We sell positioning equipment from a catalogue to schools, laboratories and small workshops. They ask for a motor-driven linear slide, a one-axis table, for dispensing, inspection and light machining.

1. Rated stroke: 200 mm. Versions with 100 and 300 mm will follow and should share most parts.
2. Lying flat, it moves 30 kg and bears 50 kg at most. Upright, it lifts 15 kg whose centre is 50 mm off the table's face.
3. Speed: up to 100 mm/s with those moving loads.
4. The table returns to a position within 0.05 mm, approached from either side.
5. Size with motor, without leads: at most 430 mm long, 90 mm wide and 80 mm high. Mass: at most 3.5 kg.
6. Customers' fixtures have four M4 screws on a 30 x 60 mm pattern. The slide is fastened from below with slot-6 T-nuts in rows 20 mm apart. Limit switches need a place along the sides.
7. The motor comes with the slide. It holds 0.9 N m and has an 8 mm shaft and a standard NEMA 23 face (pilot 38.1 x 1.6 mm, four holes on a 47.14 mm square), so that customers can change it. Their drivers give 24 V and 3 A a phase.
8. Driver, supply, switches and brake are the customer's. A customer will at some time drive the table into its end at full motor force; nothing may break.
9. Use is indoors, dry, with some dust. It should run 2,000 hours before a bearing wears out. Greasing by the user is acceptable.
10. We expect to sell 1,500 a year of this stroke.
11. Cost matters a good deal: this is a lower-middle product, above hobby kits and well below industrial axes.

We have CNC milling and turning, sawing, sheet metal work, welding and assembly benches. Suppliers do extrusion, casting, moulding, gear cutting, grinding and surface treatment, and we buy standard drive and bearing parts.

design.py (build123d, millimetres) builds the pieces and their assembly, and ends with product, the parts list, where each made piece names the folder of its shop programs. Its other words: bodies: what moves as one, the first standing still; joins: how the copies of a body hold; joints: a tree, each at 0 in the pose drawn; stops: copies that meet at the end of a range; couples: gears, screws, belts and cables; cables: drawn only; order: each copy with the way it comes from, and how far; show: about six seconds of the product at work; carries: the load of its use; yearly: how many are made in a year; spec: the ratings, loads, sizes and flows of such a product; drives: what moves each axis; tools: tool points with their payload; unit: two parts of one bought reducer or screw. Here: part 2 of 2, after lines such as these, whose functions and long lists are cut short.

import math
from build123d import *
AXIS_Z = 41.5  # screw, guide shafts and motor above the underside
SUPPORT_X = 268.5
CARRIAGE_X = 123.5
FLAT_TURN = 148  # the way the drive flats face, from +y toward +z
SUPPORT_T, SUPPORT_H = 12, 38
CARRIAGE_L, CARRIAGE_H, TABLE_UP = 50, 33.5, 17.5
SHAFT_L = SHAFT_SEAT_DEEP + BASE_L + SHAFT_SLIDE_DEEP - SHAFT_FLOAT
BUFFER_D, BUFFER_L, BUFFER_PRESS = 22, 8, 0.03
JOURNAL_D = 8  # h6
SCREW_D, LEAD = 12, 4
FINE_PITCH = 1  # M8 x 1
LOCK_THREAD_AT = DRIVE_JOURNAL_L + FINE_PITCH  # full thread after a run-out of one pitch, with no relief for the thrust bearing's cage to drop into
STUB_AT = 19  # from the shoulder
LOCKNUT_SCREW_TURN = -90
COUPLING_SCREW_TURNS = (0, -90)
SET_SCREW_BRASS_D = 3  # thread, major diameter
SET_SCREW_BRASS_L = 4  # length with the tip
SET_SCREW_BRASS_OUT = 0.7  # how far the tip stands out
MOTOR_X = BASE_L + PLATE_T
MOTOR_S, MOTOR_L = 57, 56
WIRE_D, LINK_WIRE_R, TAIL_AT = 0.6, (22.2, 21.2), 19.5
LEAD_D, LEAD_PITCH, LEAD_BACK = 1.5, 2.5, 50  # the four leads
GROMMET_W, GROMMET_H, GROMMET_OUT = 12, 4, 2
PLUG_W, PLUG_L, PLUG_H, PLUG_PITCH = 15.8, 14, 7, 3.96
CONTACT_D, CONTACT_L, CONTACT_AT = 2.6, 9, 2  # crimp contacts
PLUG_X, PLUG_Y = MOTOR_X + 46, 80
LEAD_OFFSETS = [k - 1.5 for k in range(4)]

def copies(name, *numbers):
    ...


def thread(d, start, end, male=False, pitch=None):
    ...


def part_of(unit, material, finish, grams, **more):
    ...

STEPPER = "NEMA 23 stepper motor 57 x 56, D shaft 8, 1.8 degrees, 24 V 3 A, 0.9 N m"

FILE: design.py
BALL_SCREW = "ball screw and nut 12 x 4, nut SFK1204, rolled C7, balls selected for an axial play of 0.015 at most, thread 268 long, ends machined, 4.4 kN"
PLUG = "keyed plug with crimp contacts, VH type, four poles, 3.96 pitch, 250 V 10 A"
ANGULAR_BEARING = "angular contact ball bearing 708A 8 x 22 x 7, 30 degrees, sealed, axial rating 4.4 kN, axial limit 1.45 kN"
THRUST_BEARING = "thrust ball bearing F8-16M 8 x 16 x 5, grooved, 3.9 kN, static 5 kN"
TIPPED_SCREW = "set screw with brass tip M3 x 4, socket 1.5"
BLACK = "#3f3d49 anodised aluminium"
UP, FROM_MOTOR, FROM_END = [0, 0, 1], [1, 0, 0], [-1, 0, 0]
GRUB_WAYS = [[0, math.cos(math.radians(FLAT_TURN + turn)), math.sin(math.radians(FLAT_TURN + turn))] for turn in (*COUPLING_SCREW_TURNS, LOCKNUT_SCREW_TURN)]
TRAVEL = [BUFFER_L - CARRIAGE_X, SUPPORT_X - BUFFER_L - CARRIAGE_X - CARRIAGE_L]
TABLE = [CARRIAGE_X + CARRIAGE_L / 2, 0, AXIS_Z + TABLE_UP]
OVERHANG = 50  # of the upright load's centre from the table

NUT_PARTS = ["Ball nut-1", *copies("Ball return", 1, 2, 3), *copies("Ball circuit", 1, 2, 3), *copies("Nut wiper", 1, 2)]
THRUST_PARTS = ["Thrust housing washer-1", "Thrust balls-1", "Thrust shaft washer-1"]
ROTOR_PARTS = ["Motor shaft-1", *copies("Motor rotor", 1, 2), "Motor magnet-1", *copies("Motor spacer", 1, 2), *copies("Motor bearing inner", 1, 2)]
CASE_PARTS = ["Motor front cap-1", "Motor stator-1", "Motor rear cap-1", *copies("Motor insulator", 1, 2), "Motor winding-1", *copies("Motor tie screw", 1, 2, 3, 4),
              *copies("Motor bearing outer", 1, 2), "Motor wave washer-1", "Motor lead board-1", "Motor grommet-1", *copies("Motor label", 1, 2)]

product = {
    "name": "Ball screw linear slide, 200 mm stroke",
    "yearly": 1500,
    "pieces": {
        "Base": {"folder": "base", "material": "aluminium 6063-T6", "finish": "#dfe2e6 anodised aluminium"},
        "End plate": {"folder": "end_plate", "material": "aluminium 6061-T6", "finish": BLACK},
        "Motor plate": {"folder": "motor_plate", "material": "aluminium 6061-T6", "finish": BLACK},
        "Support": {"folder": "support", "material": "aluminium 6061-T6", "finish": BLACK},
        "Carriage": {"folder": "carriage", "material": "aluminium 6061-T6", "finish": BLACK},
        "Guide shaft": {"folder": "guide_shaft", "material": "hardened shaft steel", "finish": "chrome"},
        "Coupling": {"folder": "coupling", "material": "aluminium 6061-T6", "finish": "#2f74d8 anodised aluminium"},
        "Locknut": {"folder": "locknut", "material": "free-cutting steel 11SMnPb30", "finish": "zinc steel"},
        "Ball screw": part_of(BALL_SCREW, "bearing steel", "polished steel", 213, threads=[
            thread(JOURNAL_D, (0, 0, LOCK_THREAD_AT), (0, 0, STUB_AT), True, FINE_PITCH)]),
        "Ball nut": part_of(BALL_SCREW, "bearing steel", "grey steel", 76),
        "Ball return": part_of(BALL_SCREW, "acetal (POM)", "red plastic", 0.3),
        "Ball circuit": part_of(BALL_SCREW, "bearing steel", "polished steel", 0.9),
        "Nut wiper": part_of(BALL_SCREW, "PA6", "black plastic", 0.4),
        "Linear bush": part_of("sintered bronze bush 12 x 15 x 12, 2 kN", "sintered bronze SINT-A50, oil-soaked", "bronze", 5),
        "Buffer": part_of("nitrile rubber ring 11.5 x 22 x 8, 60 Shore A", "rubber", "black rubber", 2.7),
        "Fixed bearing outer": part_of(ANGULAR_BEARING, "bearing steel", "ground steel", 8),
        "Fixed bearing inner": part_of(ANGULAR_BEARING, "bearing steel", "ground steel", 4),
        "Thrust housing washer": part_of(THRUST_BEARING, "bearing steel", "ground steel", 1.8),
        "Thrust balls": part_of(THRUST_BEARING, "bearing steel", "bright steel", 1.1),
        "Thrust shaft washer": part_of(THRUST_BEARING, "bearing steel", "ground steel", 1.8),
        "Floating bearing outer": {"bought": "BEARING 608"},
        "Floating bearing inner": {"bought": "BEARING 608"},
        "Journal circlip": part_of("shaft circlip DIN 471 8 x 0.8, groove 7.6 x 0.9", "spring steel", "blackened spring steel", 0.24, flexible=True),
        "Dowel": {"bought": "ISO2338 4x12"},
        "Plate screw": {"bought": "ISO4762 M5x16", "finish": "blackened steel"},
        "Shaft screw": {"bought": "ISO4762 M5x12", "finish": "blackened steel"},
        "Support screw": {"bought": "ISO4762 M5x40", "finish": "blackened steel"},
        "Slot nut": part_of("T-slot nut for profile, slot 6, M5, drop-in with ball, steel", "mild steel", "zinc steel", 6.4, threads=[thread(5, (0, 0, 0.9), (0, 0, -5))]),
        "Foot screw": {"bought": "ISO4762 M4x12", "finish": "blackened steel"},
        "Nut screw": {"bought": "ISO4762 M3x12", "finish": "blackened steel"},
        "Flange set screw": {"bought": "ISO4026 M4x4", "finish": "blackened steel"},
        "Coupling set screw": {"bought": "ISO4026 M3x5", "finish": "blackened steel"},
        "Locknut set screw": part_of(TIPPED_SCREW, "steel, 45H", "black steel", 0.12, threads=[
            thread(SET_SCREW_BRASS_D, (0, 0, SET_SCREW_BRASS_OUT), (0, 0, SET_SCREW_BRASS_L), True)]),
        "Set screw tip": part_of(TIPPED_SCREW, "brass", "brass", 0.02),
        "Motor screw": {"bought": "ISO4762 M4x12", "finish": "blackened steel"},
        "Motor front cap": part_of(STEPPER, "die-cast aluminium", "#3c3b42 paint", 58),
        "Motor stator": part_of(STEPPER, "laminated steel", "#424145 paint", 325),
        "Motor rear cap": part_of(STEPPER, "die-cast aluminium", "#3c3b42 paint", 52),
        "Motor insulator": part_of(STEPPER, "PA6-GF30", "white plastic", 3),
        "Motor winding": part_of(STEPPER, "copper", "copper", 56),
        "Motor tie screw": part_of(STEPPER, "steel", "zinc steel", 3),
        "Motor bearing outer": part_of(STEPPER, "bearing steel", "ground steel", 8),
        "Motor bearing inner": part_of(STEPPER, "bearing steel", "ground steel", 4),
        "Motor wave washer": part_of(STEPPER, "spring steel", "blackened spring steel", 0.3),
        "Motor shaft": part_of(STEPPER, "stainless steel 303", "ground steel", 29),
        "Motor rotor": part_of(STEPPER, "laminated steel", "grey steel", 85),
        "Motor magnet": part_of(STEPPER, "neodymium", "nickel", 12),
        "Motor spacer": part_of(STEPPER, "PA6", "white plastic", 0.1),
        "Motor lead board": part_of(STEPPER, "FR4", "green plastic", 0.3),
        "Motor grommet": part_of(STEPPER, "rubber", "black rubber", 0.5),
        "Motor label": part_of(STEPPER, "paper", "white plastic", 0.05),
        "Motor plug": part_of(PLUG, "PA6", "white plastic", 1.5),
        "Plug contact": part_of(PLUG, "phosphor bronze", "tin", 0.2),
    },
    "bodies": {
        "frame": ["Base-1"],
        "carriage": ["Carriage-1", *NUT_PARTS, *copies("Linear bush", 1, 2, 3, 4), *copies("Nut screw", 1, 2, 3, 4), *copies("Flange set screw", 1, 2)],
        "spindle": ["Ball screw-1", "Fixed bearing inner-1", "Thrust shaft washer-1", "Locknut-1", "Locknut set screw-1", "Set screw tip-1", "Floating bearing inner-1",
                    "Journal circlip-1", "Coupling-1", *copies("Coupling set screw", 1, 2, 3, 4), *ROTOR_PARTS],
    },
    "joins": [[bush, "Carriage-1", "press"] for bush in copies("Linear bush", 1, 2, 3, 4)]
    + [[buffer, shaft, "press"] for buffer, shaft in zip(copies("Buffer", 1, 2, 3, 4), copies("Guide shaft", 1, 2, 1, 2))],
    # The slide's range is from one pair of buffers to the other; the rated stroke of 200 lies in its middle.
    "joints": [
        {"name": "slide", "type": "slide", "on": "frame", "moves": "carriage", "at": [TABLE[0], 0, AXIS_Z], "axis": [1, 0, 0], "range": TRAVEL},
        {"name": "screw", "type": "hinge", "on": "frame", "moves": "spindle", "at": [SUPPORT_X + SUPPORT_T / 2, 0, AXIS_Z], "axis": [1, 0, 0]},
    ],
    "stops": [
        {"joint": "slide", "at": TRAVEL[0], "between": ["Carriage-1", "Buffer-1"]},
        {"joint": "slide", "at": TRAVEL[1], "between": ["Carriage-1", "Buffer-3"]},
    ],
    "couples": [{"follows": "screw", "drive": "slide", "ratio": -360 / LEAD, "between": ["Ball screw-1", "Ball nut-1"], "unit": True}],
    # Thrust is torque x 2 pi x 0.9 / lead: 0.3 N m at speed, 0.9 N m at a standstill. The loaded bushes take about 50 N of it.
    "drives": [{"joint": "slide", "by": ["Motor stator-1", "Motor shaft-1"], "rated": 420, "peak": 1270, "speed": 100, "brake": False}],
    # The table takes 10 N m of pitch, yaw or roll: upright, that is 15 kg with its centre 50 off the table.
    # Such a load runs the screw back when the power is off, so the installer adds a brake or counterweight, as well as limit switches.
    "tools": [{"on": "Carriage-1", "at": TABLE, "payload_kg": 30}],
    "carries": [{"on": ["Carriage-1"], "newtons": 490}],
    # Supply: one rail, 24 V 4 A, from the user's cabinet, through its fuse and stop button, to a chopper driver set to 3 A a phase.
    # Motor phase A: driver A+ and A-, plug poles 1 and 2, black and green leads. Phase B: B+ and B-, poles 3 and 4, red and blue.
    # The leads are 0.5 mm2 and the plug bears 10 A. The slide has no brake, encoder, sensor or fan.
    "cables": [
        {"d": LEAD_D, "finish": f"{colour} plastic", "through": [
            ["frame", [MOTOR_X + LEAD_BACK, TAIL_AT + WIRE_D / 2, AXIS_Z + k * LEAD_PITCH], [0, 1, 0]],
            ["frame", [MOTOR_X + LEAD_BACK, MOTOR_S / 2 + GROMMET_OUT + 2, AXIS_Z + k * LEAD_PITCH], [0, 1, 0]],
            ["frame", [PLUG_X + k * PLUG_PITCH, (MOTOR_S / 2 + PLUG_Y) / 2 + k * LEAD_PITCH, AXIS_Z / 2 + 2], [0, 0.4, -1]],
            ["frame", [PLUG_X + k * PLUG_PITCH, PLUG_Y - 2, PLUG_H / 2], [0, 1, 0]],
            ["frame", [PLUG_X + k * PLUG_PITCH, PLUG_Y + 2 * CONTACT_AT, PLUG_H / 2], [0, 1, 0]]]}
        for k, colour in zip(LEAD_OFFSETS, ("black", "green", "red", "blue"))
    ],
    "order": [
        {"put": ["Base-1"]},
        {"put": copies("Dowel", 1, 2), "from": UP, "travel": 15},
        {"put": copies("Dowel", 3, 4), "from": FROM_END, "travel": 15},
        {"put": copies("Slot nut", 1, 2), "from": FROM_MOTOR, "travel": 55},
        {"group": "bearing block", "steps": [
            {"put": ["Support-1"]},
            {"put": ["Fixed bearing outer-1", "Fixed bearing inner-1"], "from": FROM_END, "travel": 15}]},  # the outer ring's thrust face first
        {"put": ["@bearing block"], "from": UP, "travel": 20},
        {"put": copies("Support screw", 1, 2), "from": UP, "travel": 55},
        {"put": copies("Foot screw", 1, 2), "from": UP, "travel": 50},
        {"group": "slider", "steps": [
            {"put": ["Carriage-1"]},
            {"put": copies("Linear bush", 1, 2), "from": FROM_END, "travel": 20},  # on a stepped mandrel that stops on the carriage's face
            {"put": copies("Linear bush", 3, 4), "from": FROM_MOTOR, "travel": 20},
            {"put": ["Ball screw-1", *NUT_PARTS], "from": FROM_END, "travel": 180},
            {"put": copies("Nut screw", 1, 2, 3, 4), "from": FROM_END, "travel": 30},
            {"put": copies("Flange set screw", 1, 2), "from": UP, "travel": 10}]},
        {"put": ["@slider"], "from": FROM_END, "travel": 40},
        {"put": THRUST_PARTS, "from": FROM_MOTOR, "travel": 30},  # greased, over the screw's end
        {"put": ["Locknut-1"], "from": FROM_MOTOR, "travel": 35},  # run up with 0.15 N m; the thrust bearing's washer turns with it, and the preload is about 220 N
        {"put": ["Locknut set screw-1", "Set screw tip-1"], "from": GRUB_WAYS[2], "travel": 20},
        {"put": copies("Buffer", 3, 4), "from": UP, "travel": 40},  # held against the support until the shafts pass through them
        {"put": copies("Guide shaft", 1, 2), "from": FROM_END, "travel": SHAFT_L + 10},
        {"put": copies("Buffer", 1, 2), "from": FROM_END, "travel": 20},
        {"put": ["Floating bearing outer-1", "Floating bearing inner-1"], "from": FROM_END, "travel": 15},
        {"put": ["Journal circlip-1"], "from": FROM_END, "travel": 10},
        {"put": ["End plate-1"], "from": FROM_END, "travel": 20},
        {"put": copies("Plate screw", 1, 2), "from": FROM_END, "travel": 25},
        {"put": copies("Shaft screw", 1, 2), "from": FROM_END, "travel": 25},  # with the carriage at this end, which spaces the shafts
        {"put": ["Motor plate-1"], "from": FROM_MOTOR, "travel": 20},
        {"put": copies("Plate screw", 3, 4), "from": FROM_MOTOR, "travel": 25},
        {"group": "motor", "steps": [
            {"put": [*CASE_PARTS, *ROTOR_PARTS]},
            {"put": ["Coupling-1"], "from": FROM_END, "travel": 20},
            {"put": ["Coupling set screw-3"], "from": GRUB_WAYS[0], "travel": 20},
            {"put": ["Coupling set screw-4"], "from": GRUB_WAYS[1], "travel": 20}]},
        {"put": ["@motor"], "from": FROM_MOTOR, "travel": 45},
        {"put": copies("Motor screw", 1, 2, 3, 4), "from": FROM_MOTOR, "travel": 70},  # the coupling centres the motor, and still slides on the stub
        {"put": ["Coupling set screw-1"], "from": GRUB_WAYS[0], "travel": 20},  # with the coupling pushed toward the motor by the rotor's float
        {"put": ["Coupling set screw-2"], "from": GRUB_WAYS[1], "travel": 20},
        {"put": ["Motor plug-1", *copies("Plug contact", 1, 2, 3, 4)], "from": [0, 1, 0], "travel": 20},
    ],
    "show": [
        {"move": {"slide": 85}, "seconds": 1.4},
        {"move": {"slide": -115}, "seconds": 3.2},
        {"move": {"slide": 0}, "seconds": 1.9},
    ],
    "spec": {
        "size": [386, None, 70],  # 80 wide without the leads
        "grams": 2900,
        "volts": 24,
        "mates": [["Motor plate-1", "NEMA 23"]],
        "loads": [{"on": "Carriage-1", "newtons": 490, "way": [0, 0, -1], "at": TABLE}, {"on": "Carriage-1", "newtons": 147, "way": [-1, 0, 0], "at": TABLE},
                  {"on": "Carriage-1", "newtons": 147, "way": [-1, 0, 0], "at": [*TABLE[:2], TABLE[2] + OVERHANG]}, {"joint": "screw", "newton_metres": 0.9}],
    },
}
